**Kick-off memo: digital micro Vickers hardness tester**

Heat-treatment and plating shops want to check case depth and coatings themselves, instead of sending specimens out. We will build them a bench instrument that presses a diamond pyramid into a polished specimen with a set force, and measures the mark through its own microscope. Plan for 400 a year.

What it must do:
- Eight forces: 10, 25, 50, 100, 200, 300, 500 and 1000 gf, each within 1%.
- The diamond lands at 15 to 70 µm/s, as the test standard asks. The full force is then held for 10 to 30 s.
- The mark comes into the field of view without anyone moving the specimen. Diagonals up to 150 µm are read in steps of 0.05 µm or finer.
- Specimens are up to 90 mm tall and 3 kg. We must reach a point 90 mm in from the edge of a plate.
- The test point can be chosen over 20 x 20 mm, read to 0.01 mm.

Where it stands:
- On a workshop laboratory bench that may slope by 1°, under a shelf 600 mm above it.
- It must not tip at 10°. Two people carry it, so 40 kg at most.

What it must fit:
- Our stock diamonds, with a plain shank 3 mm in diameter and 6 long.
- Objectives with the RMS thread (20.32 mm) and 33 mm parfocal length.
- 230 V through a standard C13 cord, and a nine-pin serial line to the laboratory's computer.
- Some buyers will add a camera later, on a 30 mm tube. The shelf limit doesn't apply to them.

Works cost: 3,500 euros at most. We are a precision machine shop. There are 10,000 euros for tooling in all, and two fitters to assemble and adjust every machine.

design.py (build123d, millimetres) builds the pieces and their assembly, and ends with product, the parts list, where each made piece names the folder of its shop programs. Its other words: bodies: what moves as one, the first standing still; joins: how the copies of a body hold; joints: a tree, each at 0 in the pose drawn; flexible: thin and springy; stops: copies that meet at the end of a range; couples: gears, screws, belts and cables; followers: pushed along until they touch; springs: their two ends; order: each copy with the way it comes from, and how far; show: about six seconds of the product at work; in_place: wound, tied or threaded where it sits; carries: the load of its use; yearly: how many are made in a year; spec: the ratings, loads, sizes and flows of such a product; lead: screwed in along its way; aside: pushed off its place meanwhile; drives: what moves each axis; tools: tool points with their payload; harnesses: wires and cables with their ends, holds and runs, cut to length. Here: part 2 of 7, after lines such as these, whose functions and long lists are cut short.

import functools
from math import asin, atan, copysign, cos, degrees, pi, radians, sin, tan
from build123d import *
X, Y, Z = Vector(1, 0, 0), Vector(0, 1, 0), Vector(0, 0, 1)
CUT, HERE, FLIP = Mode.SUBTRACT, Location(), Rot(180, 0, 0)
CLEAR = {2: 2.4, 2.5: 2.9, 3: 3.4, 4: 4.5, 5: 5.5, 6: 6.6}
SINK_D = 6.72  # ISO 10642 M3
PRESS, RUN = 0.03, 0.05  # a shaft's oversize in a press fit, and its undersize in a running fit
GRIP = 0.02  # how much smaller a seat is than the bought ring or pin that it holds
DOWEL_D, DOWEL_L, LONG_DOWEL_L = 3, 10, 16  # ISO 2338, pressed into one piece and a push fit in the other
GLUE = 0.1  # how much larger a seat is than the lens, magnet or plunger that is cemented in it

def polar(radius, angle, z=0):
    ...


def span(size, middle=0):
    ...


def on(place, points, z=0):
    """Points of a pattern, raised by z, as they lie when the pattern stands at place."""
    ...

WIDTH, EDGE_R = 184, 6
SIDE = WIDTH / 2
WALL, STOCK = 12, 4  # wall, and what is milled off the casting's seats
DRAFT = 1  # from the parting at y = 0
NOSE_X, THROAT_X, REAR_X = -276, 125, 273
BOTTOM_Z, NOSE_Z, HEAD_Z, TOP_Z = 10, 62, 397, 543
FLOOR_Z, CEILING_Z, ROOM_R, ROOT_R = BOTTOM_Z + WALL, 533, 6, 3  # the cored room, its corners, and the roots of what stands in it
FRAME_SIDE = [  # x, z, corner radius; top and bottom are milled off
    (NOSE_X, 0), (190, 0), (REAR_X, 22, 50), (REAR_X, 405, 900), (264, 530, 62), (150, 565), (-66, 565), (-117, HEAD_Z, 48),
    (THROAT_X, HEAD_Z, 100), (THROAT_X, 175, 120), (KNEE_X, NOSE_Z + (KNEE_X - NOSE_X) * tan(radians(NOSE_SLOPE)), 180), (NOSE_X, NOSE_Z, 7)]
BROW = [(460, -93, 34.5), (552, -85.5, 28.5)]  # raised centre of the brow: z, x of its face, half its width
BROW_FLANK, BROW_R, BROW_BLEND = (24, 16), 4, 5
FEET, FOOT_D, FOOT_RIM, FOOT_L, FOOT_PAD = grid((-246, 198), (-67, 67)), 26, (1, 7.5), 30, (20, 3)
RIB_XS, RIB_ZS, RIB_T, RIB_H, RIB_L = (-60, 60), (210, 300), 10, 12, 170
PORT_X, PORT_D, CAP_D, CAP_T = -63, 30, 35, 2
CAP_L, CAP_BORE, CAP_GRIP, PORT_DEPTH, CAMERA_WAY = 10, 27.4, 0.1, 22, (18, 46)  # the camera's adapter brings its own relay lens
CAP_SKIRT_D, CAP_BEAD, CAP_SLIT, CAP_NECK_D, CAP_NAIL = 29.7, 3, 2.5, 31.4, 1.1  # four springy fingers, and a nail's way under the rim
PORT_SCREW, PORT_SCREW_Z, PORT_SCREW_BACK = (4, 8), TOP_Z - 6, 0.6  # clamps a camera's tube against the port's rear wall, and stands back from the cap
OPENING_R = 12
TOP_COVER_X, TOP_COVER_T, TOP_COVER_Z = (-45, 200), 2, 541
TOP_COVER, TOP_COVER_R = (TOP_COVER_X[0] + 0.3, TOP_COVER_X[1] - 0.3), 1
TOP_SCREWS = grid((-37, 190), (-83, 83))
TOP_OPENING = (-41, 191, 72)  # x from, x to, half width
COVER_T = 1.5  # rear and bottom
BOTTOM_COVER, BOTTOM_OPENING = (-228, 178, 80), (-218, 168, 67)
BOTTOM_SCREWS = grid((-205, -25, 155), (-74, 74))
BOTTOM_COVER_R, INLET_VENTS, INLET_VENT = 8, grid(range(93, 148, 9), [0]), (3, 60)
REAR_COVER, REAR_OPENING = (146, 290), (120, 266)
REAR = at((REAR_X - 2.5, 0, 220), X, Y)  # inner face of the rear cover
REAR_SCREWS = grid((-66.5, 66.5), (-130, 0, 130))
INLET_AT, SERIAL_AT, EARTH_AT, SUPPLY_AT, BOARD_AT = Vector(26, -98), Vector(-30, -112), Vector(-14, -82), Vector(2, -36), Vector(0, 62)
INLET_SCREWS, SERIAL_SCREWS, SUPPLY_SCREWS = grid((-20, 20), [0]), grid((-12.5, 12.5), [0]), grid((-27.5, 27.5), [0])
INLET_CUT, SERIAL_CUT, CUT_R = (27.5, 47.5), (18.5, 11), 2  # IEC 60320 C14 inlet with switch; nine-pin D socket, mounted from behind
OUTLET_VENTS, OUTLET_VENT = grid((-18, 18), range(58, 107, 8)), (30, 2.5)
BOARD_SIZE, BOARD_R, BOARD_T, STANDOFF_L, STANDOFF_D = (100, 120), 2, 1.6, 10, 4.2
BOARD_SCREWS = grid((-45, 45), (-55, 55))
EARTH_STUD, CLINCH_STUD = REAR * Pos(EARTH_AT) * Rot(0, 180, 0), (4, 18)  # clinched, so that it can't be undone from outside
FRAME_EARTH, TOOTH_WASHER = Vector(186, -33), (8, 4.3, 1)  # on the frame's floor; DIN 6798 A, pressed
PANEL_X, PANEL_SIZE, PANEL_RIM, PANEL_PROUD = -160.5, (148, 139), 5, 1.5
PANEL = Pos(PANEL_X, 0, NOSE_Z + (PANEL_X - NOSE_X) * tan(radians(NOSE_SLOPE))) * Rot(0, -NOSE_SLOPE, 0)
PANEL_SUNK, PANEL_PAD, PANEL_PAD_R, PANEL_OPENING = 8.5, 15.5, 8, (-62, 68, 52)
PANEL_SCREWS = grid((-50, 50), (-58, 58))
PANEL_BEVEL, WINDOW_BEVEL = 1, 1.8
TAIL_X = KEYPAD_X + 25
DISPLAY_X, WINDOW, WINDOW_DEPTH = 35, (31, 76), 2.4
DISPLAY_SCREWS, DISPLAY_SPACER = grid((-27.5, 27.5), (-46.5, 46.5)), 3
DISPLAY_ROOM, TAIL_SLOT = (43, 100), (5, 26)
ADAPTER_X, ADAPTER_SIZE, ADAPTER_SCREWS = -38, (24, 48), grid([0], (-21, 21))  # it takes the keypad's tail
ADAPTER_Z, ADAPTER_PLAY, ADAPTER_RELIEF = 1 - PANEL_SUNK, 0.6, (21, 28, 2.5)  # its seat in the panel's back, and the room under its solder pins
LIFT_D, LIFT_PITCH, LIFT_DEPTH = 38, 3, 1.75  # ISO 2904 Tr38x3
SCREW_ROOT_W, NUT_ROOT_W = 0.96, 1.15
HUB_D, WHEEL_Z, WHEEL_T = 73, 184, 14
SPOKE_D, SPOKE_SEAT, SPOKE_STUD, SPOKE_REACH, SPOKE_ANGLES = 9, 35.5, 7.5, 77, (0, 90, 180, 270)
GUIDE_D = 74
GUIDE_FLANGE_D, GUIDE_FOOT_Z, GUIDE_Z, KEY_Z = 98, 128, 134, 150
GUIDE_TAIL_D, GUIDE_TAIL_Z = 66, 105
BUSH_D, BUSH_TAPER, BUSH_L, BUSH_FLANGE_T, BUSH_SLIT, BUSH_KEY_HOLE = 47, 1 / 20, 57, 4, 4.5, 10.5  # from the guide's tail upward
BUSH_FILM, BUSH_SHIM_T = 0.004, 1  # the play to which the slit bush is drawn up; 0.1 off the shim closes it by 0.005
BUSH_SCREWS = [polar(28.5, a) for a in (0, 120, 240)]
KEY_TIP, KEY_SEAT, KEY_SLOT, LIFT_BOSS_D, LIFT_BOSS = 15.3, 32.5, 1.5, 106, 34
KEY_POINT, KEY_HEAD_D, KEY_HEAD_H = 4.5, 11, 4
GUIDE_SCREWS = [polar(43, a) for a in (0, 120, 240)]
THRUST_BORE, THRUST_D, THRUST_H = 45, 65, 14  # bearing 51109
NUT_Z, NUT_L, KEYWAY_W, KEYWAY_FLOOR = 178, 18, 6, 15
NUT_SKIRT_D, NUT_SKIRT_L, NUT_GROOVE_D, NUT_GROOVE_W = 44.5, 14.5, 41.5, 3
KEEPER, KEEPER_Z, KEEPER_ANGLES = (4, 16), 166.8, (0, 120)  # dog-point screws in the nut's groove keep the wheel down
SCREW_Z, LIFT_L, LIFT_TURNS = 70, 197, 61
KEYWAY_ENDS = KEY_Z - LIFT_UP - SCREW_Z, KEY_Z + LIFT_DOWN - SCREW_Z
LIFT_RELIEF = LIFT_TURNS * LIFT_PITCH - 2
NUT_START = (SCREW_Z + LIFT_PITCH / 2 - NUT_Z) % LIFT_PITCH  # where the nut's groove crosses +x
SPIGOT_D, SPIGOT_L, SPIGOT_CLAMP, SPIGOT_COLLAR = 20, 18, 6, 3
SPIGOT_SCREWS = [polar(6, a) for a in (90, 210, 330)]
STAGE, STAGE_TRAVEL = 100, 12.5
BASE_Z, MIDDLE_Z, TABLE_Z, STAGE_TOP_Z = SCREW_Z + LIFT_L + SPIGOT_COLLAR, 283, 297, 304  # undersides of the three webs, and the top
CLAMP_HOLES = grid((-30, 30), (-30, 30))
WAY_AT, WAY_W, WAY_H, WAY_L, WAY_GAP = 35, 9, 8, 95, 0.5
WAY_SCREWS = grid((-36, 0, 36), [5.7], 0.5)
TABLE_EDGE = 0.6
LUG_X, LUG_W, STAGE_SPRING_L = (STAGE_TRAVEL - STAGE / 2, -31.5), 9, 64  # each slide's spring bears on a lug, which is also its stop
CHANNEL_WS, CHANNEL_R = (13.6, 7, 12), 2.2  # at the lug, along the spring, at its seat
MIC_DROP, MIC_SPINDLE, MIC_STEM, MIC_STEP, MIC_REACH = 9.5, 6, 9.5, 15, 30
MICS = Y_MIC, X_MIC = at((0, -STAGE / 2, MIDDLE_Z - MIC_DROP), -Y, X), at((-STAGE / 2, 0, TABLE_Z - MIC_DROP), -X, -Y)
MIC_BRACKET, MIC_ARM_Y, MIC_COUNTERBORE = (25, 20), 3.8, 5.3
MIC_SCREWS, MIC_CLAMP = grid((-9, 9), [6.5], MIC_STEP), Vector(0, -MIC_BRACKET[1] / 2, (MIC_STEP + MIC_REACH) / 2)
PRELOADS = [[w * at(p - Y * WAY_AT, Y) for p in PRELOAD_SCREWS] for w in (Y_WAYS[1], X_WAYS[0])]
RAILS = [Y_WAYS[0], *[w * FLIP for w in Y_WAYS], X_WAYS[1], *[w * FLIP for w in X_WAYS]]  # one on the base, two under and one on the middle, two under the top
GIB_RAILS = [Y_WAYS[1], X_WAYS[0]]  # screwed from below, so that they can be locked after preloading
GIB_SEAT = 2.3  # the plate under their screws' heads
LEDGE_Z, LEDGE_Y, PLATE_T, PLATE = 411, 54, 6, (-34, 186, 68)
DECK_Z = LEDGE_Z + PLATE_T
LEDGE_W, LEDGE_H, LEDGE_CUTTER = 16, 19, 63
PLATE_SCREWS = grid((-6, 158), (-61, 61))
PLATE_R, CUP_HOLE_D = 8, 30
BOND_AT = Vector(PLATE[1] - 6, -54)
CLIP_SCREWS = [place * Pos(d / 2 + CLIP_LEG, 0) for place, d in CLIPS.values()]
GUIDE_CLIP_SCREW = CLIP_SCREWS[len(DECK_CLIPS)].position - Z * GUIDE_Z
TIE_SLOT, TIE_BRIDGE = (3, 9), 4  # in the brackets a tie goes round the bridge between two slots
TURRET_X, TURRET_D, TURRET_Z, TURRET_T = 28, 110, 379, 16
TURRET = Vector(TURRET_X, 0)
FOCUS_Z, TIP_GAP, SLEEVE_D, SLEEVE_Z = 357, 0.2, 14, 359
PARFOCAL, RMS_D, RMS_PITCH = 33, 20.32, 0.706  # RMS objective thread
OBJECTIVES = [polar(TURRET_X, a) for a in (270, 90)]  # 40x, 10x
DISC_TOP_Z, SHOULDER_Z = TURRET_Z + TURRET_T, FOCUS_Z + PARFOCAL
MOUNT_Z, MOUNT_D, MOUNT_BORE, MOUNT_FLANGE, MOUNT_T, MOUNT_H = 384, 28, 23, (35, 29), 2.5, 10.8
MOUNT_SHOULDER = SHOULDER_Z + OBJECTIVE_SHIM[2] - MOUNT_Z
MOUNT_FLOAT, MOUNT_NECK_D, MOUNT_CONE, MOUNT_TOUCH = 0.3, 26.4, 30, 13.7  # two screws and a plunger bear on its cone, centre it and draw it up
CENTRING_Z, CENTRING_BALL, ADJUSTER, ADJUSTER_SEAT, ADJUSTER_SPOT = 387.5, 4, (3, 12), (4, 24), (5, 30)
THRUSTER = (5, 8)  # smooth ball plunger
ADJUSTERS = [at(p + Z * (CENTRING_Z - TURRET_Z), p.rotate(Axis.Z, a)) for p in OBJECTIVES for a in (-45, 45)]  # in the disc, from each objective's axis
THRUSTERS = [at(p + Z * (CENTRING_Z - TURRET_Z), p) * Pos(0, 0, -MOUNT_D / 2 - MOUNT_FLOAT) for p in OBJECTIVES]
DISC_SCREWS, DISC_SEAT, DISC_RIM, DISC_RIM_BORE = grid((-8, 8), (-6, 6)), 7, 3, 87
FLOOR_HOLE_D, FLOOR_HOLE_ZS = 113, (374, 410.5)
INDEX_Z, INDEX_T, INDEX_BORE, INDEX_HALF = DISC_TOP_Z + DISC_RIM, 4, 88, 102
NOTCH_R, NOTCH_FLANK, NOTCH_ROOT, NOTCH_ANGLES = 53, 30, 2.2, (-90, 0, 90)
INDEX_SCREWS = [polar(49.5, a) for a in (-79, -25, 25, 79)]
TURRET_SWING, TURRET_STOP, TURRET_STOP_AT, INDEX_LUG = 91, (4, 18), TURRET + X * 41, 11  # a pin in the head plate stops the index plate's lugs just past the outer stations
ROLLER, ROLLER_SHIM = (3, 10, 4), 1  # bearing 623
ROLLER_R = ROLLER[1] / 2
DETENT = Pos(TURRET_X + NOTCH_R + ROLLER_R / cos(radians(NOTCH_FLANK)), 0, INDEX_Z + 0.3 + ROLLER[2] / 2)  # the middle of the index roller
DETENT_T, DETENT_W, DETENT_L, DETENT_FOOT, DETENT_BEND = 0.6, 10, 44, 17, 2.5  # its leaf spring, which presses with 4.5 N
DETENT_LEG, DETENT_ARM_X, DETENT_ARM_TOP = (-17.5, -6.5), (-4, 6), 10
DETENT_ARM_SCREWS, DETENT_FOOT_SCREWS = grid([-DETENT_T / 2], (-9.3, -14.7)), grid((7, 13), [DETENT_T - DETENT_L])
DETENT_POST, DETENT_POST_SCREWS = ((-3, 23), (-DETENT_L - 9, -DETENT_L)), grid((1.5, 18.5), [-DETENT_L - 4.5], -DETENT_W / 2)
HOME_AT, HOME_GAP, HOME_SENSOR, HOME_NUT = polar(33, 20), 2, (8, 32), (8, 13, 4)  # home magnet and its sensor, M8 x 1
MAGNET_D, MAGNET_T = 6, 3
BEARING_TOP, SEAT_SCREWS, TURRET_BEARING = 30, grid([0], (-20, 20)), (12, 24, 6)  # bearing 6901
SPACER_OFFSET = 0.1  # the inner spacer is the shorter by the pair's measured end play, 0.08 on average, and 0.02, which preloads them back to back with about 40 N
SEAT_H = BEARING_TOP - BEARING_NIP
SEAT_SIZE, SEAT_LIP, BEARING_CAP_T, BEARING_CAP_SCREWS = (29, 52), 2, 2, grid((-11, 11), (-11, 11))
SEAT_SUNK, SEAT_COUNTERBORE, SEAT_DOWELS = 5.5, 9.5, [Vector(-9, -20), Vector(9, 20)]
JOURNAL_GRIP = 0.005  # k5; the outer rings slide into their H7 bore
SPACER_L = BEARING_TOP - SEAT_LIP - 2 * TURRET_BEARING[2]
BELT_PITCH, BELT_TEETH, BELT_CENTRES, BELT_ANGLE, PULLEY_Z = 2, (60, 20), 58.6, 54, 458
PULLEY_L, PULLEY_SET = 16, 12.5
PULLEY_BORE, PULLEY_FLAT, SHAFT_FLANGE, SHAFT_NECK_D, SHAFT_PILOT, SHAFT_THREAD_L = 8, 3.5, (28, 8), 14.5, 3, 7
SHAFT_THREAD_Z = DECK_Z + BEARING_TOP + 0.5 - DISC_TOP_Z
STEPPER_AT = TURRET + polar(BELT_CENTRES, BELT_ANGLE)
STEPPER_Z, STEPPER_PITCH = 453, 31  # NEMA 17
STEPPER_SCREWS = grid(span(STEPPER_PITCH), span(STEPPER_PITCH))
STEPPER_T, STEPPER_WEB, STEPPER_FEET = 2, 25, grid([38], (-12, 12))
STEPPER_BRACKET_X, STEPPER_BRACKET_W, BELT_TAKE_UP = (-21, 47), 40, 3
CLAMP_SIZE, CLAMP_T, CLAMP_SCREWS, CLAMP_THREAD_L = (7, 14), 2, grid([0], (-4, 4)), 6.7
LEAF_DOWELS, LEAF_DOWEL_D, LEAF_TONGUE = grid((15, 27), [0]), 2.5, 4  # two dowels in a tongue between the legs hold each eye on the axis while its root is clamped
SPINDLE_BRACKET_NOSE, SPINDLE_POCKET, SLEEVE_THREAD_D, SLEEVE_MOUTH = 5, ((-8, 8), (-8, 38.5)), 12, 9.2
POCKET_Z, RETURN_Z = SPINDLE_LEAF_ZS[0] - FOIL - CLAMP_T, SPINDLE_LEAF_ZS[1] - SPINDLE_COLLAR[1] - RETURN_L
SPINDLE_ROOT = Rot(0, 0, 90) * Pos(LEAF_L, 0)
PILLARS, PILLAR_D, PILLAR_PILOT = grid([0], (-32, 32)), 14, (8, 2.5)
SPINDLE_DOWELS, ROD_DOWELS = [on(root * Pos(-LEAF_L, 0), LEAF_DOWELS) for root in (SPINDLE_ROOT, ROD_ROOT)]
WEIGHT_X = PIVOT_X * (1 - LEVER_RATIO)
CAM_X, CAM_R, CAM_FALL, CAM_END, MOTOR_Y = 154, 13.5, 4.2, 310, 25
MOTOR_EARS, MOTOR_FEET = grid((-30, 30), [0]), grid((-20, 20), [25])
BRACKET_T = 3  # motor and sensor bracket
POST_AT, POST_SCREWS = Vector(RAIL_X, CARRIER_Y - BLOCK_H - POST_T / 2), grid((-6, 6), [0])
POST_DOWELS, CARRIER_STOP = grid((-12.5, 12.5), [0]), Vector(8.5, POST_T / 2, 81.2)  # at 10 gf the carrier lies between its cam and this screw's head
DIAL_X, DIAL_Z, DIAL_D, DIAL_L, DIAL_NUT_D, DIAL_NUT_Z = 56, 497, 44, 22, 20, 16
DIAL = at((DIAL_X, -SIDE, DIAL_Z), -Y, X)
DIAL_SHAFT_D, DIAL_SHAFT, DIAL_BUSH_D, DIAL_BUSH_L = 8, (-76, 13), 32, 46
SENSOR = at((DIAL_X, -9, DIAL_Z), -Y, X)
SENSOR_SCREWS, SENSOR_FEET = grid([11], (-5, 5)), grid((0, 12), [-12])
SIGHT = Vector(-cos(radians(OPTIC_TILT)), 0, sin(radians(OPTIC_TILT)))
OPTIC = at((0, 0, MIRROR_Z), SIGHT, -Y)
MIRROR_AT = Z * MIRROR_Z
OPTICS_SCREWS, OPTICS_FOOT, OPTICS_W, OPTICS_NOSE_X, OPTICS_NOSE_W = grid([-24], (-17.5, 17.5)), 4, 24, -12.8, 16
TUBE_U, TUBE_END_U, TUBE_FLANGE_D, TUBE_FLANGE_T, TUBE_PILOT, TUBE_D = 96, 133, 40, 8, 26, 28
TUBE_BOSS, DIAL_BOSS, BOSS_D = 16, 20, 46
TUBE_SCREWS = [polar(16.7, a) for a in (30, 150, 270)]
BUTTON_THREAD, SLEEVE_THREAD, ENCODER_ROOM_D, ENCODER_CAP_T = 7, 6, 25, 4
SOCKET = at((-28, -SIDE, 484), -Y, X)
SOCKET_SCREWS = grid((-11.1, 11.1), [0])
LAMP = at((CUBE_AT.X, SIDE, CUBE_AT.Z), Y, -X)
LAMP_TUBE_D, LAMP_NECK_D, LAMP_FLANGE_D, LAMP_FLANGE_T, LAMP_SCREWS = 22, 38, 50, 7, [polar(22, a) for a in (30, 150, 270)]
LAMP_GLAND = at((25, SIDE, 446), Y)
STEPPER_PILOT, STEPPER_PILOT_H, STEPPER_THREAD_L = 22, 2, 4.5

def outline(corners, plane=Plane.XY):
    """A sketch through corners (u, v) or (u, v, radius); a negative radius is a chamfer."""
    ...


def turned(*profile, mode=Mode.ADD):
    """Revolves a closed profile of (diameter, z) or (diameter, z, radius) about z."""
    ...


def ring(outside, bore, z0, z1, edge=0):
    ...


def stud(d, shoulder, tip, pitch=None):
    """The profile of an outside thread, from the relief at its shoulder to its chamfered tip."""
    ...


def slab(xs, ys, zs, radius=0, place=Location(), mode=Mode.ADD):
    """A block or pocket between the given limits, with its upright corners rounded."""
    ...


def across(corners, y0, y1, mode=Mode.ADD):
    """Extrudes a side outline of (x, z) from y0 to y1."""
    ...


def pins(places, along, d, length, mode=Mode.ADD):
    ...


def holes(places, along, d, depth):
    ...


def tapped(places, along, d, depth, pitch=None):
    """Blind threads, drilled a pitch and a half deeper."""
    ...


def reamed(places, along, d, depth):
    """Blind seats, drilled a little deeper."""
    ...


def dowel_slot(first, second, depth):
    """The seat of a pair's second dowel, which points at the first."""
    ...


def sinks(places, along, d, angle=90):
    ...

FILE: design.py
def pilot_seats(places, along):
    """Reamed seats for the pillars' pilots."""
    d, depth = PILLAR_PILOT[0], PILLAR_PILOT[1] + 0.2
    reamed(places, along, d, depth)
    sinks([Vector(p) + along * (depth + 0.6) for p in places], along, d - 0.2, 140)


def crown(d, radius, z, sense):
    """A domed end of diameter d with its apex at z, and its body on the side of sense."""
    with BuildSketch(Plane.XZ) as section:
        with BuildLine():
            arc = CenterArc((0, z + sense * radius), radius, -90 * sense, sense * degrees(asin(d / 2 / radius)))
            Polyline(arc @ 1, (d / 2, z + sense), (0, z + sense), (0, z))
        make_face()
    revolve(section.sketch, Axis.Z)


def hexagon(flats, z0, z1, mode=Mode.ADD):
    corners = [tuple(polar(flats / 2 / cos(pi / 6), 60 * k))[:2] for k in range(6)]
    extrude(outline(corners, Plane.XY.offset(z0)), z1 - z0, dir=Z, mode=mode)


def up(points, z):
    return [Vector(p) + Z * z for p in points]


def way(place, direction=Z):
    return (place * Pos(direction)).position - place.position


def thread_groove(mouth_r, root_r, root_w):
    """One turn of a 30 degree trapezoidal groove."""
    mouth_w = root_w + 2 * abs(mouth_r - root_r) * tan(radians(15))
    with BuildPart() as groove:
        with BuildLine() as path:
            Helix(LIFT_PITCH, LIFT_PITCH, root_r)
        sweep(outline([(root_r, -root_w / 2), (mouth_r, -mouth_w / 2), (mouth_r, mouth_w / 2), (root_r, root_w / 2)], Plane.XZ), path.line, is_frenet=True)
    return groove.part


def angle_section(height, foot):
    """A bent bracket seen along its bend: the web stands on u = 0 to its thickness, the foot runs to +u."""
    return [(0, 0, 2 * BRACKET_T), (foot, 0), (foot, BRACKET_T), (BRACKET_T, BRACKET_T, BRACKET_T), (BRACKET_T, height), (0, height)]


def tie_slots(place):
    """Two slots through a bracket, beside the cable that is tied to it."""
    for x in span(TIE_BRIDGE + TIE_SLOT[0]):
        slab(span(TIE_SLOT[0], x), span(TIE_SLOT[1]), (-BRACKET_T, 0), 1, place, CUT)


# Frame and covers

def drafted(side, half, edge=0):
    """A side outline drawn out to both sides of the parting, with the draft shared about it and the rims rounded."""
    with BuildPart() as body:
        with BuildSketch(Plane.XZ):
            add(side)
            offset(amount=(half - edge) * tan(radians(DRAFT)) / 2, kind=Kind.INTERSECTION)
        extrude(amount=half, taper=DRAFT)
        if edge:
            fillet(body.edges().group_by(Axis.Y)[0], edge)
        mirror(about=Plane.XZ)
    return body.part


def brow_section(z, x, half):
    deep, flare = BROW_FLANK
    return outline([(x, -half, BROW_R), (x + deep, -half - flare), (x + deep, half + flare), (x, half, BROW_R), (x - half * tan(radians(DRAFT)), 0)], Plane.XY.offset(z))


def frame_body():
    """The outside of the casting, before its top and bottom are cut."""
    with BuildPart() as body:
        add(drafted(outline(FRAME_SIDE), SIDE, EDGE_R))
        loft([brow_section(*row) for row in BROW], ruled=True)
        fillet(body.edges(Select.NEW).filter_by_position(Axis.Z, HEAD_Z, TOP_Z), BROW_BLEND)
    return body.part


@functools.cache
def room_side():
    """The side outline of the cored room"""
    with BuildSketch() as side:
        add(outline([*FRAME_SIDE[:-1], (NOSE_X, NOSE_Z)]))
        offset(amount=-WALL, kind=Kind.INTERSECTION)
        with Locations((0, (CEILING_Z + FLOOR_Z) / 2)):
            Rectangle(2 * (REAR_X - NOSE_X), CEILING_Z - FLOOR_Z, mode=Mode.INTERSECT)
        levels = side.vertices().group_by(Axis.Y)
        fillet([*levels[0], *levels[-1], side.vertices().group_by(Axis.X)[0].sort_by(Axis.Y)[-1]], 8)
    return side.sketch


def rib(root, along, inward):
    """A rib on a side wall, with its crest rounded."""
    section = [(RIB_T / 2, -1), (RIB_T / 2 - 1, RIB_H, ROOT_R), (1 - RIB_T / 2, RIB_H, ROOT_R), (-RIB_T / 2, -1)]
    extrude(outline(section, Plane(root, inward.cross(along), along)), RIB_L, dir=along, mode=CUT)


def pad(xs, ys, zs, radius, place=Location()):
    """A cast pad with all its edges rounded."""
    with BuildPart() as block:
        slab(xs, ys, zs, place=place)
        fillet(block.edges(), radius)
    return block.part


def frame_room():
    """The cored room, less the bosses, pads and ribs that stand in it"""
    bosses = [(Z * (GUIDE_Z - STOCK), Z, LIFT_BOSS_D, LIFT_BOSS), (MIRROR_AT + SIGHT * (TUBE_U - TUBE_BOSS), SIGHT, BOSS_D, TUBE_BOSS + STOCK), (DIAL.position, Y, BOSS_D, DIAL_BOSS)]
    ledges = [pad(span(LEDGE_W, p.X), (copysign(LEDGE_Y, p.Y), copysign(SIDE, p.Y)), (LEDGE_Z + STOCK - LEDGE_H, LEDGE_Z + STOCK), ROOT_R) for p in PLATE_SCREWS]
    panel_pad = pad(span(PANEL_SIZE[0] + 2 * PANEL_PAD_R), span(WIDTH + 2 * PANEL_PAD_R), span(2 * PANEL_PAD), PANEL_PAD_R, PANEL)
    with BuildPart() as room:
        add(drafted(room_side(), SIDE - WALL, ROOM_R))
        for mouth, *boss in bosses:
            holes([mouth], *boss)
            fillet(room.edges(Select.NEW), ROOT_R)
        for block in (panel_pad, *ledges):
            add(block, mode=CUT)
            fillet(room.edges(Select.NEW), ROOT_R)
        for side in (-Y, Y):
            for root, along in [*[((x, 0, BOTTOM_Z), Z) for x in RIB_XS], *[((REAR_X, 0, z), -X) for z in RIB_ZS]]:
                rib(side * (SIDE - WALL) + root, along, -side)
                fillet(room.edges(Select.NEW), ROOT_R)
        pins([TURRET + Z * DECK_Z], -Z, FLOOR_HOLE_D - 2 * STOCK, DECK_Z - FOCUS_Z)  # the turret's hole
    return room.part


UNDERSIDE = Pos(0, 0, BOTTOM_Z) * FLIP
FRAME_POCKETS = {  # x, y and z limits, corner radius, and the place whose z they are milled along
    "top opening": (TOP_OPENING[:2], span(2 * TOP_OPENING[2]), (CEILING_Z - 2, TOP_COVER_Z), OPENING_R, Location()),
    "ledges": ((TOP_OPENING[0] + 0.5, TOP_OPENING[1] - 0.5), span(2 * TOP_OPENING[2] - 1), (LEDGE_Z, LEDGE_Z + STOCK + 1), LEDGE_CUTTER / 2, Location()),
    "bottom opening": (BOTTOM_OPENING[:2], span(2 * BOTTOM_OPENING[2]), (-WALL - 2, 0), OPENING_R, UNDERSIDE),
    "rear opening": (span(REAR_OPENING[0]), span(REAR_OPENING[1]), (-WALL, 4), OPENING_R, REAR),
    "rear seat": (span(REAR_COVER[0] + 1), span(REAR_COVER[1] + 1), (0, 4), OPENING_R, REAR),
    "panel opening": (PANEL_OPENING[:2], span(2 * PANEL_OPENING[2]), (-PANEL_PAD - 1, 1), 6.5, PANEL),
    "panel seat": (span(PANEL_SIZE[0] + 0.4), span(PANEL_SIZE[1] + 0.4), (-PANEL_SUNK, 1), 3.2, PANEL)}
FRAME_BORES = {  # mouth, direction, diameter, depth
    "lift bore": (Z * (GUIDE_Z - STOCK), Z, GUIDE_D, LIFT_BOSS + 1), "lift seat": (Z * (GUIDE_Z - STOCK), Z, GUIDE_FLANGE_D + 1, STOCK),
    "camera way": (Vector(PORT_X, 0, TOP_Z), -Z, *CAMERA_WAY), "camera port": (Vector(PORT_X, 0, TOP_Z), -Z, PORT_D, PORT_DEPTH),
    "cap seat": (Vector(PORT_X, 0, TOP_Z), -Z, CAP_D + 0.2, CAP_T), "turret hole": (TURRET + Z * FLOOR_HOLE_ZS[1], -Z, FLOOR_HOLE_D, FLOOR_HOLE_ZS[1] - FLOOR_HOLE_ZS[0]),
    "dial bore": (DIAL.position, Y, DIAL_BUSH_D, DIAL_BOSS + 2), "dial seat": (DIAL.position, Y, DIAL_BUSH_D + 4.5, 2),
    "tube bore": (MIRROR_AT + SIGHT * (TUBE_U + 12), -SIGHT, TUBE_PILOT, TUBE_BOSS + 14), "tube seat": (MIRROR_AT + SIGHT * (TUBE_U + 12), -SIGHT, TUBE_FLANGE_D + 0.5, 12)}
FRAME_HOLES = [(SOCKET.position, Y, 15.5, WALL + 1), (LAMP.position, -Y, LAMP_TUBE_D, WALL + 1)]
FRAME_THREADS = [
    (up(TOP_SCREWS, TOP_COVER_Z), -Z, 4, 9.5), (on(SOCKET, SOCKET_SCREWS), Y, 2.5, 6), (on(OPTIC, TUBE_SCREWS, TUBE_U), -SIGHT, 2.5, 9), (on(LAMP, LAMP_SCREWS), -Y, 2.5, 6),
    (up(BOTTOM_SCREWS, BOTTOM_Z), Z, 4, 8), (up(FEET, BOTTOM_Z), Z, 10, WALL + 4), (on(REAR, REAR_SCREWS), -X, 4, WALL), (up(PLATE_SCREWS, LEDGE_Z), -Z, 5, 9.5),
    (up(GUIDE_SCREWS, GUIDE_Z), Z, 5, 11.5), (up([FRAME_EARTH], BOTTOM_Z), Z, 4, WALL + 2), ([LAMP_GLAND.position], -Y, SLEEVE_THREAD, WALL + 3),
    ([Vector(PORT_X, 0, PORT_SCREW_Z)], -X, PORT_SCREW[0], PORT_D / 2 + WALL)]  # from the port out through the brow


def make_frame():
    with BuildPart() as frame:
        add(frame_body())
        split(bisect_by=Plane.XY.offset(TOP_Z), keep=Keep.BOTTOM)
        split(bisect_by=Plane.XY.offset(BOTTOM_Z), keep=Keep.TOP)
        add(frame_room(), mode=CUT)
        slab(TOP_COVER_X, span(WIDTH + 2), (TOP_COVER_Z, TOP_Z), mode=CUT)
        for pocket in FRAME_POCKETS.values():
            slab(*pocket, CUT)
        for mouth, *bore in [*FRAME_BORES.values(), *FRAME_HOLES]:
            holes([mouth], *bore)
        for threads in FRAME_THREADS:
            tapped(*threads)
        holes(on(PANEL, PANEL_SCREWS, -PANEL_PAD), way(PANEL), CLEAR[3], PANEL_PAD)
        sinks(on(PANEL, PANEL_SCREWS, -PANEL_PAD), way(PANEL), SINK_D)
    return frame.part


def make_foot():  # with a knurled rim and a seat for its rubber pad
    (seat, floor), (sole, top) = (FOOT_PAD[0] + 0.5, FOOT_PAD[1]), FOOT_RIM
    with BuildPart() as foot:
        turned((0, floor), (seat, floor), (seat, sole), (FOOT_D, sole, -1), (FOOT_D, top, -0.5), (16, top), (16, BOTTOM_Z), *stud(10, BOTTOM_Z, FOOT_L), (0, FOOT_L))
    return foot.part


def make_top_cover():
    with BuildPart() as cover:
        slab(TOP_COVER, span(WIDTH), (0, TOP_COVER_T), TOP_COVER_R)
        holes(TOP_SCREWS, Z, CLEAR[4], TOP_COVER_T)
    return cover.part


def make_bottom_cover():
    with BuildPart() as cover:
        slab(BOTTOM_COVER[:2], span(2 * BOTTOM_COVER[2]), (0, COVER_T), BOTTOM_COVER_R)
        holes(BOTTOM_SCREWS, Z, CLEAR[4], COVER_T)
        with BuildSketch(), Locations(*INLET_VENTS):
            SlotOverall(*INLET_VENT[::-1], rotation=90)
        extrude(amount=COVER_T, mode=CUT)
    return cover.part


def make_rear_cover():
    with BuildPart() as cover:
        with BuildSketch():
            RectangleRounded(*REAR_COVER, OPENING_R)
            with Locations(INLET_AT):
                RectangleRounded(*INLET_CUT, CUT_R, mode=CUT)
            with Locations(SERIAL_AT):
                RectangleRounded(*SERIAL_CUT, CUT_R, mode=CUT)
            with Locations(*OUTLET_VENTS):
                SlotOverall(*OUTLET_VENT, mode=CUT)
        extrude(amount=COVER_T)
        holes(REAR_SCREWS, Z, CLEAR[4], COVER_T)
        holes([EARTH_AT], Z, CLINCH_STUD[0], COVER_T)
        holes(on(INLET_AT, INLET_SCREWS) + on(SUPPLY_AT, SUPPLY_SCREWS) + on(SERIAL_AT, SERIAL_SCREWS), Z, CLEAR[3], COVER_T)
        holes(on(BOARD_AT, BOARD_SCREWS), Z, STANDOFF_D, COVER_T)
    return cover.part


def make_port_cap():
    bead, lip = CAP_BEAD - CAP_L, -CAP_T / 2
    with BuildPart() as cap:
        turned((0, 0.4), (CAP_D - 1, 0.4), (CAP_D, 0), (CAP_D, lip), (CAP_NECK_D, lip), (CAP_NECK_D, -CAP_T), (CAP_SKIRT_D, -CAP_T), (CAP_SKIRT_D, bead), (PORT_D + CAP_GRIP, bead - 0.4),
               (PORT_D + CAP_GRIP, 1 - CAP_L), (PORT_D - 1, -CAP_L), (CAP_BORE, -CAP_L), (CAP_BORE, -CAP_T), (0, -CAP_T))
        for turn in (0, 90):
            slab(span(CAP_D), span(CAP_SLIT), (-CAP_L, -CAP_T - 0.3), place=Rot(0, 0, turn), mode=CUT)
        slab((CAP_D / 2 - CAP_NAIL, CAP_D), span(CAP_D), (lip, 1), mode=CUT)
    return cap.part


def make_panel():
    with BuildPart() as panel:
        slab(span(PANEL_SIZE[0]), span(PANEL_SIZE[1]), (-PANEL_SUNK, PANEL_PROUD), 3)
        slab(span(PANEL_SIZE[0] - 2 * PANEL_RIM), span(PANEL_SIZE[1] - 2 * PANEL_RIM), (0, PANEL_PROUD), 2, mode=CUT)
        chamfer(panel.edges().group_by(Axis.Z)[-1], PANEL_BEVEL)
        slab(span(DISPLAY_ROOM[0], DISPLAY_X), span(DISPLAY_ROOM[1]), (-PANEL_SUNK, -WINDOW_DEPTH), 3.5, mode=CUT)  # room for the display
        slab(span(WINDOW[0], DISPLAY_X), span(WINDOW[1]), (-WINDOW_DEPTH, 0), 2, mode=CUT)
        field = panel.faces().filter_by(Plane.XY).filter_by_position(Axis.Z, -0.1, 0.1)[0]
        chamfer(field.inner_wires()[0].edges(), WINDOW_BEVEL)
        slab(span(TAIL_SLOT[0], TAIL_X), span(TAIL_SLOT[1]), (-PANEL_SUNK, 0), 2, mode=CUT)  # for the keypad's tail
        tapped(up(PANEL_SCREWS, -PANEL_SUNK), Z, 3, 6)
        tapped(on(X * DISPLAY_X, DISPLAY_SCREWS, -PANEL_SUNK), Z, 2.5, 6.1)
        seat = Pos(ADAPTER_X, 0, ADAPTER_Z)
        slab(*[span(size + ADAPTER_PLAY) for size in ADAPTER_SIZE], (-BOARD_T, 0), BOARD_R, seat, CUT)
        slab(*map(span, ADAPTER_RELIEF[:2]), (0, ADAPTER_RELIEF[2]), 3.5, seat, CUT)
        tapped(on(seat, ADAPTER_SCREWS), Z, 2.5, 5.1)
    return panel.part


def make_control_board():
    with BuildPart() as board:
        slab(span(BOARD_SIZE[0]), span(BOARD_SIZE[1]), (0, BOARD_T), BOARD_R)
        holes(BOARD_SCREWS, Z, 3.2, BOARD_T)
    return board.part

# Lift

def make_lift_guide():
    top, floor, foot, tail, well = [z - GUIDE_Z for z in (WHEEL_Z - 0.5, WHEEL_Z - THRUST_H, GUIDE_FOOT_Z, GUIDE_TAIL_Z, GUIDE_TAIL_Z + BUSH_L + BUSH_SHIM_T)]
    with BuildPart() as guide:
        turned((BUSH_D, tail), (GUIDE_TAIL_D, tail, -0.5), (GUIDE_TAIL_D, foot), (GUIDE_FLANGE_D, foot, -0.5), (GUIDE_FLANGE_D, 0, -0.5), (GUIDE_D - 1, 0), (GUIDE_D - 1, 2), (GUIDE_D - RUN, 2),
               (GUIDE_D - RUN, top, -0.8), (THRUST_D + 1, top), (THRUST_D + 1, floor + 4), (THRUST_D - GRIP, floor + 3), (THRUST_D - GRIP, floor), (NUT_SKIRT_D + 1, floor, -0.5),
               (NUT_SKIRT_D + 1, well), (BUSH_D - BUSH_TAPER * (well - tail), well))
        holes(GUIDE_SCREWS, -Z, CLEAR[5], -foot)
        holes([GUIDE_CLIP_SCREW], Z, 4, -foot)
        tapped(up(BUSH_SCREWS, tail), Z, 4, 9)
        holes([Z * (KEY_Z - GUIDE_Z)], Y, 8, GUIDE_D)
        holes([(0, KEY_SEAT, KEY_Z - GUIDE_Z)], Y, KEY_HEAD_D + 1, KEY_HEAD_H + 2)
        for a in KEEPER_ANGLES:
            holes([Z * (KEEPER_Z - GUIDE_Z)], polar(1, a), KEEPER[0], GUIDE_D)
    return guide.part


def make_guide_bush():  # slit, and drawn into the guide's taper until the screw has no shake
    bore, flange = LIFT_D - RUN + BUSH_FILM, -BUSH_SHIM_T
    foot = flange - BUSH_FLANGE_T
    with BuildPart() as bush:
        turned((bore, foot, -0.5), (GUIDE_TAIL_D, foot, -0.5), (GUIDE_TAIL_D, flange), (BUSH_D - BUSH_TAPER * flange, flange), (BUSH_D - BUSH_TAPER * BUSH_L, BUSH_L, -0.5), (bore, BUSH_L, -0.5))
        holes(BUSH_SCREWS, -Z, CLEAR[4], -foot)
        holes([Z * (KEY_Z - GUIDE_TAIL_Z)], Y, BUSH_KEY_HOLE, BUSH_D)
        slab((-GUIDE_TAIL_D, 0), span(BUSH_SLIT), (foot, BUSH_L), mode=CUT)
    return bush.part


def make_bush_shim():  # ground to suit at assembly, and again when the bush has worn
    with BuildPart() as shim:
        ring(GUIDE_TAIL_D, BUSH_D + 1, 0, BUSH_SHIM_T)
        holes(BUSH_SCREWS, Z, CLEAR[4], BUSH_SHIM_T)
    return shim.part


def make_guide_key():  # a dog-point screw that runs in the keyway
    neck = KEY_SEAT - KEY_TIP
    with BuildPart() as key:
        turned((0, neck + KEY_HEAD_H), (KEY_HEAD_D, neck + KEY_HEAD_H, -0.5), (KEY_HEAD_D, neck), *stud(8, neck, KEY_POINT), (KEYWAY_W - RUN, KEY_POINT - 0.1),
               (KEYWAY_W - RUN, 0, -0.3), (0, 0))
        slab(span(KEY_SLOT), span(KEY_HEAD_D + 1), (neck + KEY_HEAD_H / 2, neck + KEY_HEAD_H), mode=CUT)
    return key.part


def lift_screw_blank():
    length, d, root = LIFT_L, LIFT_D - RUN, LIFT_D - 2 * LIFT_DEPTH - 0.3
    with BuildPart() as blank:
        turned((0, 0), (d, 0, -2), (d, LIFT_RELIEF - 2), (root, LIFT_RELIEF), (root, LIFT_RELIEF + 5), (d, LIFT_RELIEF + 5), (d, length, -0.5), (SPIGOT_D, length, -0.5),
               (SPIGOT_D, length - SPIGOT_L - 2), (0, length - SPIGOT_L - 2))
        sinks([(0, 0, 0)], Z, 8, 60)  # centre
        with BuildSketch(Plane.XZ.offset(-KEYWAY_FLOOR)):  # keyway, whose ends are the stops
            SlotCenterPoint((0, sum(KEYWAY_ENDS) / 2), (0, KEYWAY_ENDS[1]), KEYWAY_W)
        extrude(amount=-6, mode=CUT)
        holes([Z * (length - SPIGOT_CLAMP)], X, 5, LIFT_D)
    return blank.part


def make_lift_screw():
    groove = thread_groove(LIFT_D / 2 + 0.3, LIFT_D / 2 - LIFT_DEPTH, SCREW_ROOT_W)
    with BuildPart() as screw:
        add(lift_screw_blank())
        with Locations(*[(0, 0, k * LIFT_PITCH) for k in range(-1, LIFT_TURNS)]):
            add(groove, mode=CUT)
    return screw.part


def lift_nut_blank():
    bore, shoulder, (low, high) = LIFT_D - LIFT_PITCH, WHEEL_Z - NUT_Z, span(NUT_GROOVE_W, KEEPER_Z - NUT_Z)
    with BuildPart() as blank:
        turned((bore, 2), (LIFT_D + 1, 0), (LIFT_D + 1, -NUT_SKIRT_L), (NUT_SKIRT_D, -NUT_SKIRT_L, -0.3), (NUT_SKIRT_D, low), (NUT_GROOVE_D, low), (NUT_GROOVE_D, high), (NUT_SKIRT_D, high),
               (NUT_SKIRT_D, 0), (THRUST_BORE + GRIP, 0.5), (THRUST_BORE + GRIP, shoulder), (THRUST_BORE + 2 * PRESS, shoulder + 0.5), (THRUST_BORE + 2 * PRESS, NUT_L - 1),
               (THRUST_BORE - 1, NUT_L), (bore, NUT_L, -2))
    return blank.part


def make_lift_nut():
    crest = (LIFT_D - LIFT_PITCH) / 2
    groove = thread_groove(crest - 0.3, crest + LIFT_DEPTH, NUT_ROOT_W)
    with BuildPart() as nut:
        add(lift_nut_blank())
        with Locations(*[(0, 0, NUT_START + k * LIFT_PITCH) for k in range(-1, NUT_L // LIFT_PITCH)]):
            add(groove, mode=CUT)
    return nut.part


def make_handwheel():
    lip = NUT_Z + NUT_L - WHEEL_Z
    with BuildPart() as wheel:
        turned((THRUST_BORE, 0, -0.5), (HUB_D, 0, -0.8), (HUB_D, WHEEL_T, -1), (LIFT_D + 1, WHEEL_T), (LIFT_D + 1, lip), (THRUST_BORE, lip))
        for a in SPOKE_ANGLES:
            holes([polar(SPOKE_SEAT, a, WHEEL_T / 2)], polar(1, a), SPOKE_D + 0.5, 2)
            tapped([polar(SPOKE_SEAT, a, WHEEL_T / 2)], polar(-1, a), 6, SPOKE_STUD + 1)
    return wheel.part


def make_spoke():
    length = SPOKE_REACH - SPOKE_SEAT
    with BuildPart() as spoke:
        turned((0, length), (SPOKE_D, length, 2), (SPOKE_D, 0), *stud(6, 0, -SPOKE_STUD), (0, -SPOKE_STUD))
    return spoke.part


# Stage

def make_stage_spigot():
    d, tip = SPIGOT_D - RUN, -SPIGOT_COLLAR - SPIGOT_L
    with BuildPart() as spigot:
        turned((0, tip), (d, tip, -1), (d, -SPIGOT_COLLAR), (LIFT_D, -SPIGOT_COLLAR, -0.3), (LIFT_D, 0, -0.3), (0, 0))
        tapped(SPIGOT_SCREWS, -Z, 3, 9)
    return spigot.part


def stage_bed(seat, turn):
    """Walls for the outer rails, the relief between them, and the lug that the spring bears on. The ways run along x of turn."""
    top = seat + WAY_H - WAY_GAP
    slab(span(STAGE), span(2 * WAY_AT), (seat - WAY_GAP, seat), place=turn, mode=CUT)
    for s in (-1, 1):
        slab(span(STAGE), (s * (WAY_AT + WAY_W), s * STAGE / 2), (seat, top + WAY_GAP), place=turn)
    slab(LUG_X, span(LUG_W), (seat - WAY_GAP, top), place=turn)


def stage_tongue(turn):
    """The tongue between the inner rails, with the spring's channel: its step stops the lug, and its crossed end gives the spring a flat seat."""
    (mouth, guide, cross), stop, seat = [w / 2 for w in CHANNEL_WS], LUG_X[1] + STAGE_TRAVEL, LUG_X[1] + STAGE_SPRING_L
    side = [(-STAGE / 2, mouth), (stop, mouth, CHANNEL_R), (stop, guide), (seat - 2 * guide, guide), (seat - 2 * guide, cross, CHANNEL_R), (seat, cross, CHANNEL_R)]
    slab(span(STAGE), span(2 * (WAY_AT - WAY_W)), (WAY_GAP - WAY_H, 0), place=turn)
    for s in (-1, 1):
        slab(span(STAGE), (s * WAY_AT, s * STAGE / 2), (0, WAY_GAP), place=turn, mode=CUT)
    extrude(outline([(x, s * y, *r) for s in (1, -1) for x, y, *r in side[::s]], Plane(turn)), WAY_H, dir=-Z, mode=CUT)


def rail_holes(rails, z):
    return [Vector(p.X, p.Y, z) for rail in rails for p in on(rail, WAY_SCREWS)]


def gib_holes(rail, seat):
    holes(rail_holes([rail], 0), Z, CLEAR[2.5], seat)
    holes(rail_holes([rail], -WAY_H), Z, 5.2, WAY_H + seat - GIB_SEAT)


def bracket_holes(mic, plate_z):
    return up(on(mic, [(p.X, p.Y, 0) for p in MIC_SCREWS]), -plate_z), -way(mic), 2.5


def preload_holes(screws, plate_z):
    return up([screw.position for screw in screws], -plate_z), -way(screws[0]), 3


def make_stage_base():
    seat = MIDDLE_Z - WAY_H - BASE_Z
    with BuildPart() as base:
        slab(span(STAGE), span(STAGE), (0, seat))
        stage_bed(seat, Rot(0, 0, 90))
        holes(rail_holes(RAILS[:1], 0), Z, 2.5, seat)
        gib_holes(GIB_RAILS[0], seat)
        holes(SPIGOT_SCREWS, Z, CLEAR[3], seat)
        sinks(up(SPIGOT_SCREWS, seat - WAY_GAP), -Z, SINK_D)
        holes(*preload_holes(PRELOADS[0], BASE_Z), 7)
    return base.part


def make_stage_middle():
    seat = TABLE_Z - WAY_H - MIDDLE_Z
    with BuildPart() as middle:
        slab(span(STAGE), span(STAGE), (0, seat))
        stage_tongue(Rot(0, 0, 90))
        stage_bed(seat, HERE)
        holes(rail_holes(RAILS[1:3], 0), Z, 2.5, seat)
        tapped(rail_holes(RAILS[3:4], seat), -Z, 2.5, seat + 0.9)
        gib_holes(GIB_RAILS[1], seat)
        tapped(*bracket_holes(Y_MIC, MIDDLE_Z), 6)
        holes(*preload_holes(PRELOADS[1], MIDDLE_Z), 7)
    return middle.part


def make_stage_top():
    web = STAGE_TOP_Z - TABLE_Z
    with BuildPart() as top:
        slab(span(STAGE), span(STAGE), (0, web))
        chamfer(top.edges().group_by(Axis.Z)[-1], TABLE_EDGE)
        stage_tongue(HERE)
        tapped(rail_holes(RAILS[4:], 0), Z, 2.5, 4.3)
        holes(CLAMP_HOLES, Z, 5, web)  # M5 for specimen clamps
        tapped(*bracket_holes(X_MIC, TABLE_Z), 6)
    return top.part


def make_micrometer_bracket():
    with BuildPart() as bracket:
        slab(*map(span, MIC_BRACKET), (0, MIC_REACH))
        chamfer(bracket.edges().filter_by(Axis.Z).group_by(Axis.Y)[0], 5)
        slab(span(MIC_BRACKET[0]), (MIC_CLAMP.Y, MIC_ARM_Y), (0, MIC_STEP), mode=CUT)
        holes([(0, 0, 0)], Z, MIC_STEM, MIC_REACH)
        holes(MIC_SCREWS, -Z, CLEAR[2.5], MIC_REACH)
        holes(MIC_SCREWS, Z, MIC_COUNTERBORE, MIC_REACH)
        holes([MIC_CLAMP], Y, 3, -MIC_CLAMP.Y)
    return bracket.part


# Head plate and turret

PLATE_HOLES = {CLEAR[5]: PLATE_SCREWS + PILLARS, CLEAR[4]: on(POST_AT, POST_SCREWS), HOME_SENSOR[0] + 0.4: [TURRET + HOME_AT]}
PLATE_THREADS = {
    3: [Vector(p.X, p.Y) for p in on(DETENT, DETENT_POST_SCREWS)], 5: on(TURRET, SEAT_SCREWS),
    4: [*on(STEPPER_AT, STEPPER_FEET), *on((CAM_X, MOTOR_Y), MOTOR_FEET), *on((DIAL_X, SENSOR.position.Y), SENSOR_FEET), *OPTICS_SCREWS, BOND_AT,
        *[screw.position - Z * DECK_Z for screw in CLIP_SCREWS if screw.position.Z > LEDGE_Z]]}
PLATE_DOWELS = on(POST_AT, POST_DOWELS) + on(TURRET, SEAT_DOWELS)


def head_plate_blank():
    with BuildSketch() as blank:
        with Locations((sum(PLATE[:2]) / 2, 0)):
            RectangleRounded(PLATE[1] - PLATE[0], 2 * PLATE[2], PLATE_R)
        SlotCenterPoint((TURRET_X / 2, 0), (0, 0), SHAFT_FLANGE[0] + 1, mode=CUT)
        with Locations((WEIGHT_X, 0)):
            Circle(CUP_HOLE_D / 2, mode=CUT)
    return blank.sketch


def make_head_plate():
    with BuildPart() as plate:
        extrude(head_plate_blank(), PLATE_T)
        for d, places in PLATE_HOLES.items():
            holes(places, Z, d, PLATE_T)
        for d, places in PLATE_THREADS.items():
            holes(places, Z, d, PLATE_T)
        holes(PLATE_DOWELS, Z, DOWEL_D - GRIP, PLATE_T)
        holes([TURRET_STOP_AT], Z, TURRET_STOP[0] - GRIP, PLATE_T)
        pilot_seats(up(PILLARS, PLATE_T), -Z)
    return plate.part


def make_turret_seat():  # one bore takes both bearings
    dowel_depth = DOWEL_L - PLATE_T + 1
    with BuildPart() as seat:
        slab(*map(span, SEAT_SIZE), (0, SEAT_H), 4)
        holes([(0, 0, 0)], Z, TURRET_BEARING[1] - 3, SEAT_H)
        holes([Z * SEAT_LIP], Z, TURRET_BEARING[1], SEAT_H)
        reamed(SEAT_DOWELS[:1], Z, DOWEL_D, dowel_depth)
        dowel_slot(*SEAT_DOWELS, dowel_depth)
        tapped(up(BEARING_CAP_SCREWS, SEAT_H), -Z, 3, 7)
        with Locations(*up(SEAT_SCREWS, SEAT_H)):
            CounterBoreHole(CLEAR[5] / 2, SEAT_COUNTERBORE / 2, SEAT_SUNK)
    return seat.part


def make_bearing_cap():  # clamps the outer rings
    with BuildPart() as cap:
        slab(span(SEAT_SIZE[0]), span(SEAT_SIZE[0]), (0, BEARING_CAP_T), 3.5)
        holes([(0, 0, 0)], Z, TURRET_BEARING[1] - 3, BEARING_CAP_T)
        holes(BEARING_CAP_SCREWS, Z, CLEAR[3], BEARING_CAP_T)
    return cap.part


def make_outer_spacer():
    with BuildPart() as spacer:
        ring(TURRET_BEARING[1] - 0.1, TURRET_BEARING[1] - 3.5, 0, SPACER_L)
    return spacer.part


def make_inner_spacer():  # ground to suit its pair of bearings, which it preloads
    with BuildPart() as spacer:
        ring(TURRET_BEARING[0] + 3, TURRET_BEARING[0] + 0.1, 0, SPACER_L - SPACER_OFFSET)
    return spacer.part


def make_turret_shaft():
    (bore, _, wide), (flange, thick), journal = TURRET_BEARING, SHAFT_FLANGE, TURRET_BEARING[0] + JOURNAL_GRIP
    low, high, end, top = DECK_Z + SEAT_LIP + SPACER_OFFSET / 2 - DISC_TOP_Z, SHAFT_THREAD_Z, SHAFT_THREAD_Z + SHAFT_THREAD_L, PULLEY_Z + PULLEY_L - DISC_TOP_Z
    with BuildPart() as shaft:
        turned((0, -SHAFT_PILOT), (bore - GRIP, -SHAFT_PILOT, -0.5), (bore - GRIP, 0), (flange, 0, -0.3), (flange, thick, -0.5), (SHAFT_NECK_D, thick, 0.5), (SHAFT_NECK_D, low), (bore - 0.6, low),
               (bore - 0.6, low + 1), (journal, low + 1), (journal, low + wide), (bore - 0.3, low + wide + 1), (bore - 0.3, high - wide - 1), (journal, high - wide - 1),
               (journal, high, -0.4), *stud(10, high, end, 0.75), (PULLEY_BORE - GRIP, end), (PULLEY_BORE - GRIP, top, -0.5), (0, top))
        holes(DISC_SCREWS, Z, 4, thick)
        slab((PULLEY_FLAT, PULLEY_BORE), span(PULLEY_BORE), (top - PULLEY_L, top), mode=CUT)  # flat for the pulley's set screw
    return shaft.part


def turret_disc_blank():
    rim, pilot, floor = TURRET_T + DISC_RIM, TURRET_BEARING[0], TURRET_T - SHAFT_PILOT - 0.5
    with BuildPart() as blank:
        turned((0, 0), (TURRET_D, 0, -2), (TURRET_D, rim, -0.5), (DISC_RIM_BORE, rim, -0.3), (DISC_RIM_BORE, TURRET_T), (pilot, TURRET_T, -0.5), (pilot, floor), (0, floor))
    return blank.part


def make_turret_disc():
    rim, spindle = TURRET_T + DISC_RIM, Pos(-TURRET_X, 0)
    with BuildPart() as disc:
        add(turret_disc_blank())
        slab(*SPINDLE_POCKET, (POCKET_Z - TURRET_Z, rim), 4.2, spindle, CUT)
        holes([spindle.position], Z, SLEEVE_THREAD_D, TURRET_T)
        holes(on(spindle * SPINDLE_ROOT, CLAMP_SCREWS), Z, CLEAR[2.5], TURRET_T)
        holes(on(spindle, SPINDLE_DOWELS), Z, LEAF_DOWEL_D, TURRET_T)
        holes(OBJECTIVES, Z, MOUNT_D + 2 * MOUNT_FLOAT, TURRET_T)
        for station in OBJECTIVES:
            slab(*[span(size + 2 * MOUNT_FLOAT) for size in MOUNT_FLANGE], (0, MOUNT_Z - TURRET_Z), 4.5, Pos(station), CUT)
        for screw in ADJUSTERS:
            holes([screw.position], way(screw), ADJUSTER[0], TURRET_D / 2)
            for d, floor in (ADJUSTER_SEAT, ADJUSTER_SPOT):  # counterbore, and a spot face on the rim
                holes(on(screw, [Z * floor]), way(screw), d, TURRET_D / 2)
        for plunger in THRUSTERS:  # drilled from the rim, across the mount's bore
            holes(on(plunger, [Z * -THRUSTER[1]]), way(plunger), THRUSTER[0] + GLUE, TURRET_D / 2)
        tapped(up(INDEX_SCREWS, rim), -Z, 3, 6.8)
        holes(DISC_SCREWS, Z, CLEAR[4], TURRET_T)
        holes(DISC_SCREWS, Z, 7.5, DISC_SEAT)
        holes([HOME_AT + Z * TURRET_T], -Z, MAGNET_D + GLUE, MAGNET_T)
    return disc.part


def objective_mount_blank():
    touch = CENTRING_Z - MOUNT_Z + CENTRING_BALL / 2 * sin(radians(MOUNT_CONE))
    cone = [(d, touch + (d / 2 - MOUNT_TOUCH) / tan(radians(MOUNT_CONE))) for d in (MOUNT_NECK_D, MOUNT_D)]
    with BuildPart() as blank:
        turned((MOUNT_BORE, -MOUNT_T, -0.3), (MOUNT_FLANGE[0], -MOUNT_T, -0.3), (MOUNT_FLANGE[0], 0), (MOUNT_NECK_D, 0), *cone, (MOUNT_D, MOUNT_H, -1.2), (RMS_D, MOUNT_H),
               (RMS_D, MOUNT_SHOULDER), (MOUNT_BORE, MOUNT_SHOULDER))
    return blank.part


def make_objective_mount():  # with the RMS thread; its flats keep it from turning
    long, wide = MOUNT_FLANGE
    with BuildPart() as mount:
        add(objective_mount_blank())
        for s in (-1, 1):
            slab(span(long), (s * wide / 2, s * long / 2), (-MOUNT_T, 0), mode=CUT)
    return mount.part


def make_index_plate():  # a V notch for each station, and a stop lug at each end
    rim, root = TURRET_D / 2, X * NOTCH_R
    with BuildPart() as index:
        with BuildSketch() as plate:
            Circle(rim)
            Circle(INDEX_BORE / 2, mode=CUT)
            with Locations(*[Rot(0, 0, s * TURRET_SWING) * Pos(INDEX_BORE / 2, s * (TURRET_STOP[0] + INDEX_LUG) / 2) for s in (-1, 1)]):
                Rectangle(INDEX_LUG, INDEX_LUG)
            Polygon((0, 0), *[polar(TURRET_D, a) for a in (INDEX_HALF, 180, -INDEX_HALF)], align=None, mode=CUT)
            fillet([plate.vertices().sort_by_distance(polar(INDEX_BORE / 2, s * TURRET_SWING))[0] for s in (-1, 1)], NOTCH_ROOT)
        extrude(amount=INDEX_T)
        flanks = [tuple(root + polar(2 * ROLLER_R, s * (90 - NOTCH_FLANK)))[:2] for s in (-1, 1)]
        for a in NOTCH_ANGLES:
            extrude(outline([(NOTCH_R, 0, NOTCH_ROOT), *flanks], Plane(Rot(0, 0, a))), INDEX_T, dir=Z, mode=CUT)
        holes(INDEX_SCREWS, Z, CLEAR[3], INDEX_T)
        sinks(up(INDEX_SCREWS, INDEX_T), -Z, SINK_D)
    return index.part


def make_detent_spring():  # about the index roller; its blade is stiff along the rim, so the roller has no play
    t, half = DETENT_T, DETENT_T / 2
    with BuildPart() as spring:
        extrude(outline([(-half, DETENT_LEG[1]), (-half, -DETENT_L, DETENT_BEND + t), (DETENT_FOOT, -DETENT_L), (DETENT_FOOT, t - DETENT_L), (half, t - DETENT_L, DETENT_BEND),
                         (half, DETENT_LEG[1])]), DETENT_W / 2, both=True)
        holes(DETENT_ARM_SCREWS, X, CLEAR[2.5], t)
        holes(DETENT_FOOT_SCREWS, -Y, CLEAR[2.5], t)
    return spring.part


def make_detent_arm():
    (front, back), (end, knee), face = DETENT_ARM_X, DETENT_LEG, DETENT_T / 2
    with BuildPart() as arm:
        extrude(outline([(face, end), (back, end), (back, -front, 2), (front, -front, 2), (front, front, 1), (face, front, 2.2)], Plane.XY.offset(-DETENT_W / 2)),
                DETENT_ARM_TOP + DETENT_W / 2, dir=Z)
        slab(DETENT_ARM_X, (knee, -front), (-DETENT_W / 2, ROLLER[2] / 2 + ROLLER_SHIM), mode=CUT)
        holes([(0, 0, 0)], Z, 3, DETENT_ARM_TOP)
        holes(DETENT_ARM_SCREWS, X, 2.5, back + face)
    return arm.part


def make_detent_post():
    top = LEDGE_Z - DETENT.position.Z
    with BuildPart() as post:
        slab(*DETENT_POST, (-DETENT_W / 2, top))
        holes(DETENT_POST_SCREWS, Z, CLEAR[3], top + DETENT_W / 2)
        sinks(DETENT_POST_SCREWS, Z, SINK_D)
        holes(DETENT_FOOT_SCREWS, -Y, 2.5, 10)
    return post.part


def make_stepper_bracket():
    t, high, web, (front, toe) = STEPPER_T, STEPPER_Z - DECK_Z, STEPPER_WEB, STEPPER_BRACKET_X
    with BuildPart() as bracket:
        across([(front, high), (web, high, t), (web, 0, 2 * t), (toe, 0), (toe, t), (web + t, t, t), (web + t, high + t, 2 * t), (front, high + t)], *span(STEPPER_BRACKET_W))
        holes([Z * high], Z, STEPPER_PILOT + 0.2, t)
        holes(up(STEPPER_SCREWS, high), Z, CLEAR[3], t)
        with BuildSketch(), Locations(*STEPPER_FEET):
            SlotCenterToCenter(BELT_TAKE_UP, CLEAR[4], rotation=BELT_ANGLE)  # belt take-up
        extrude(amount=t, mode=CUT)
    return bracket.part
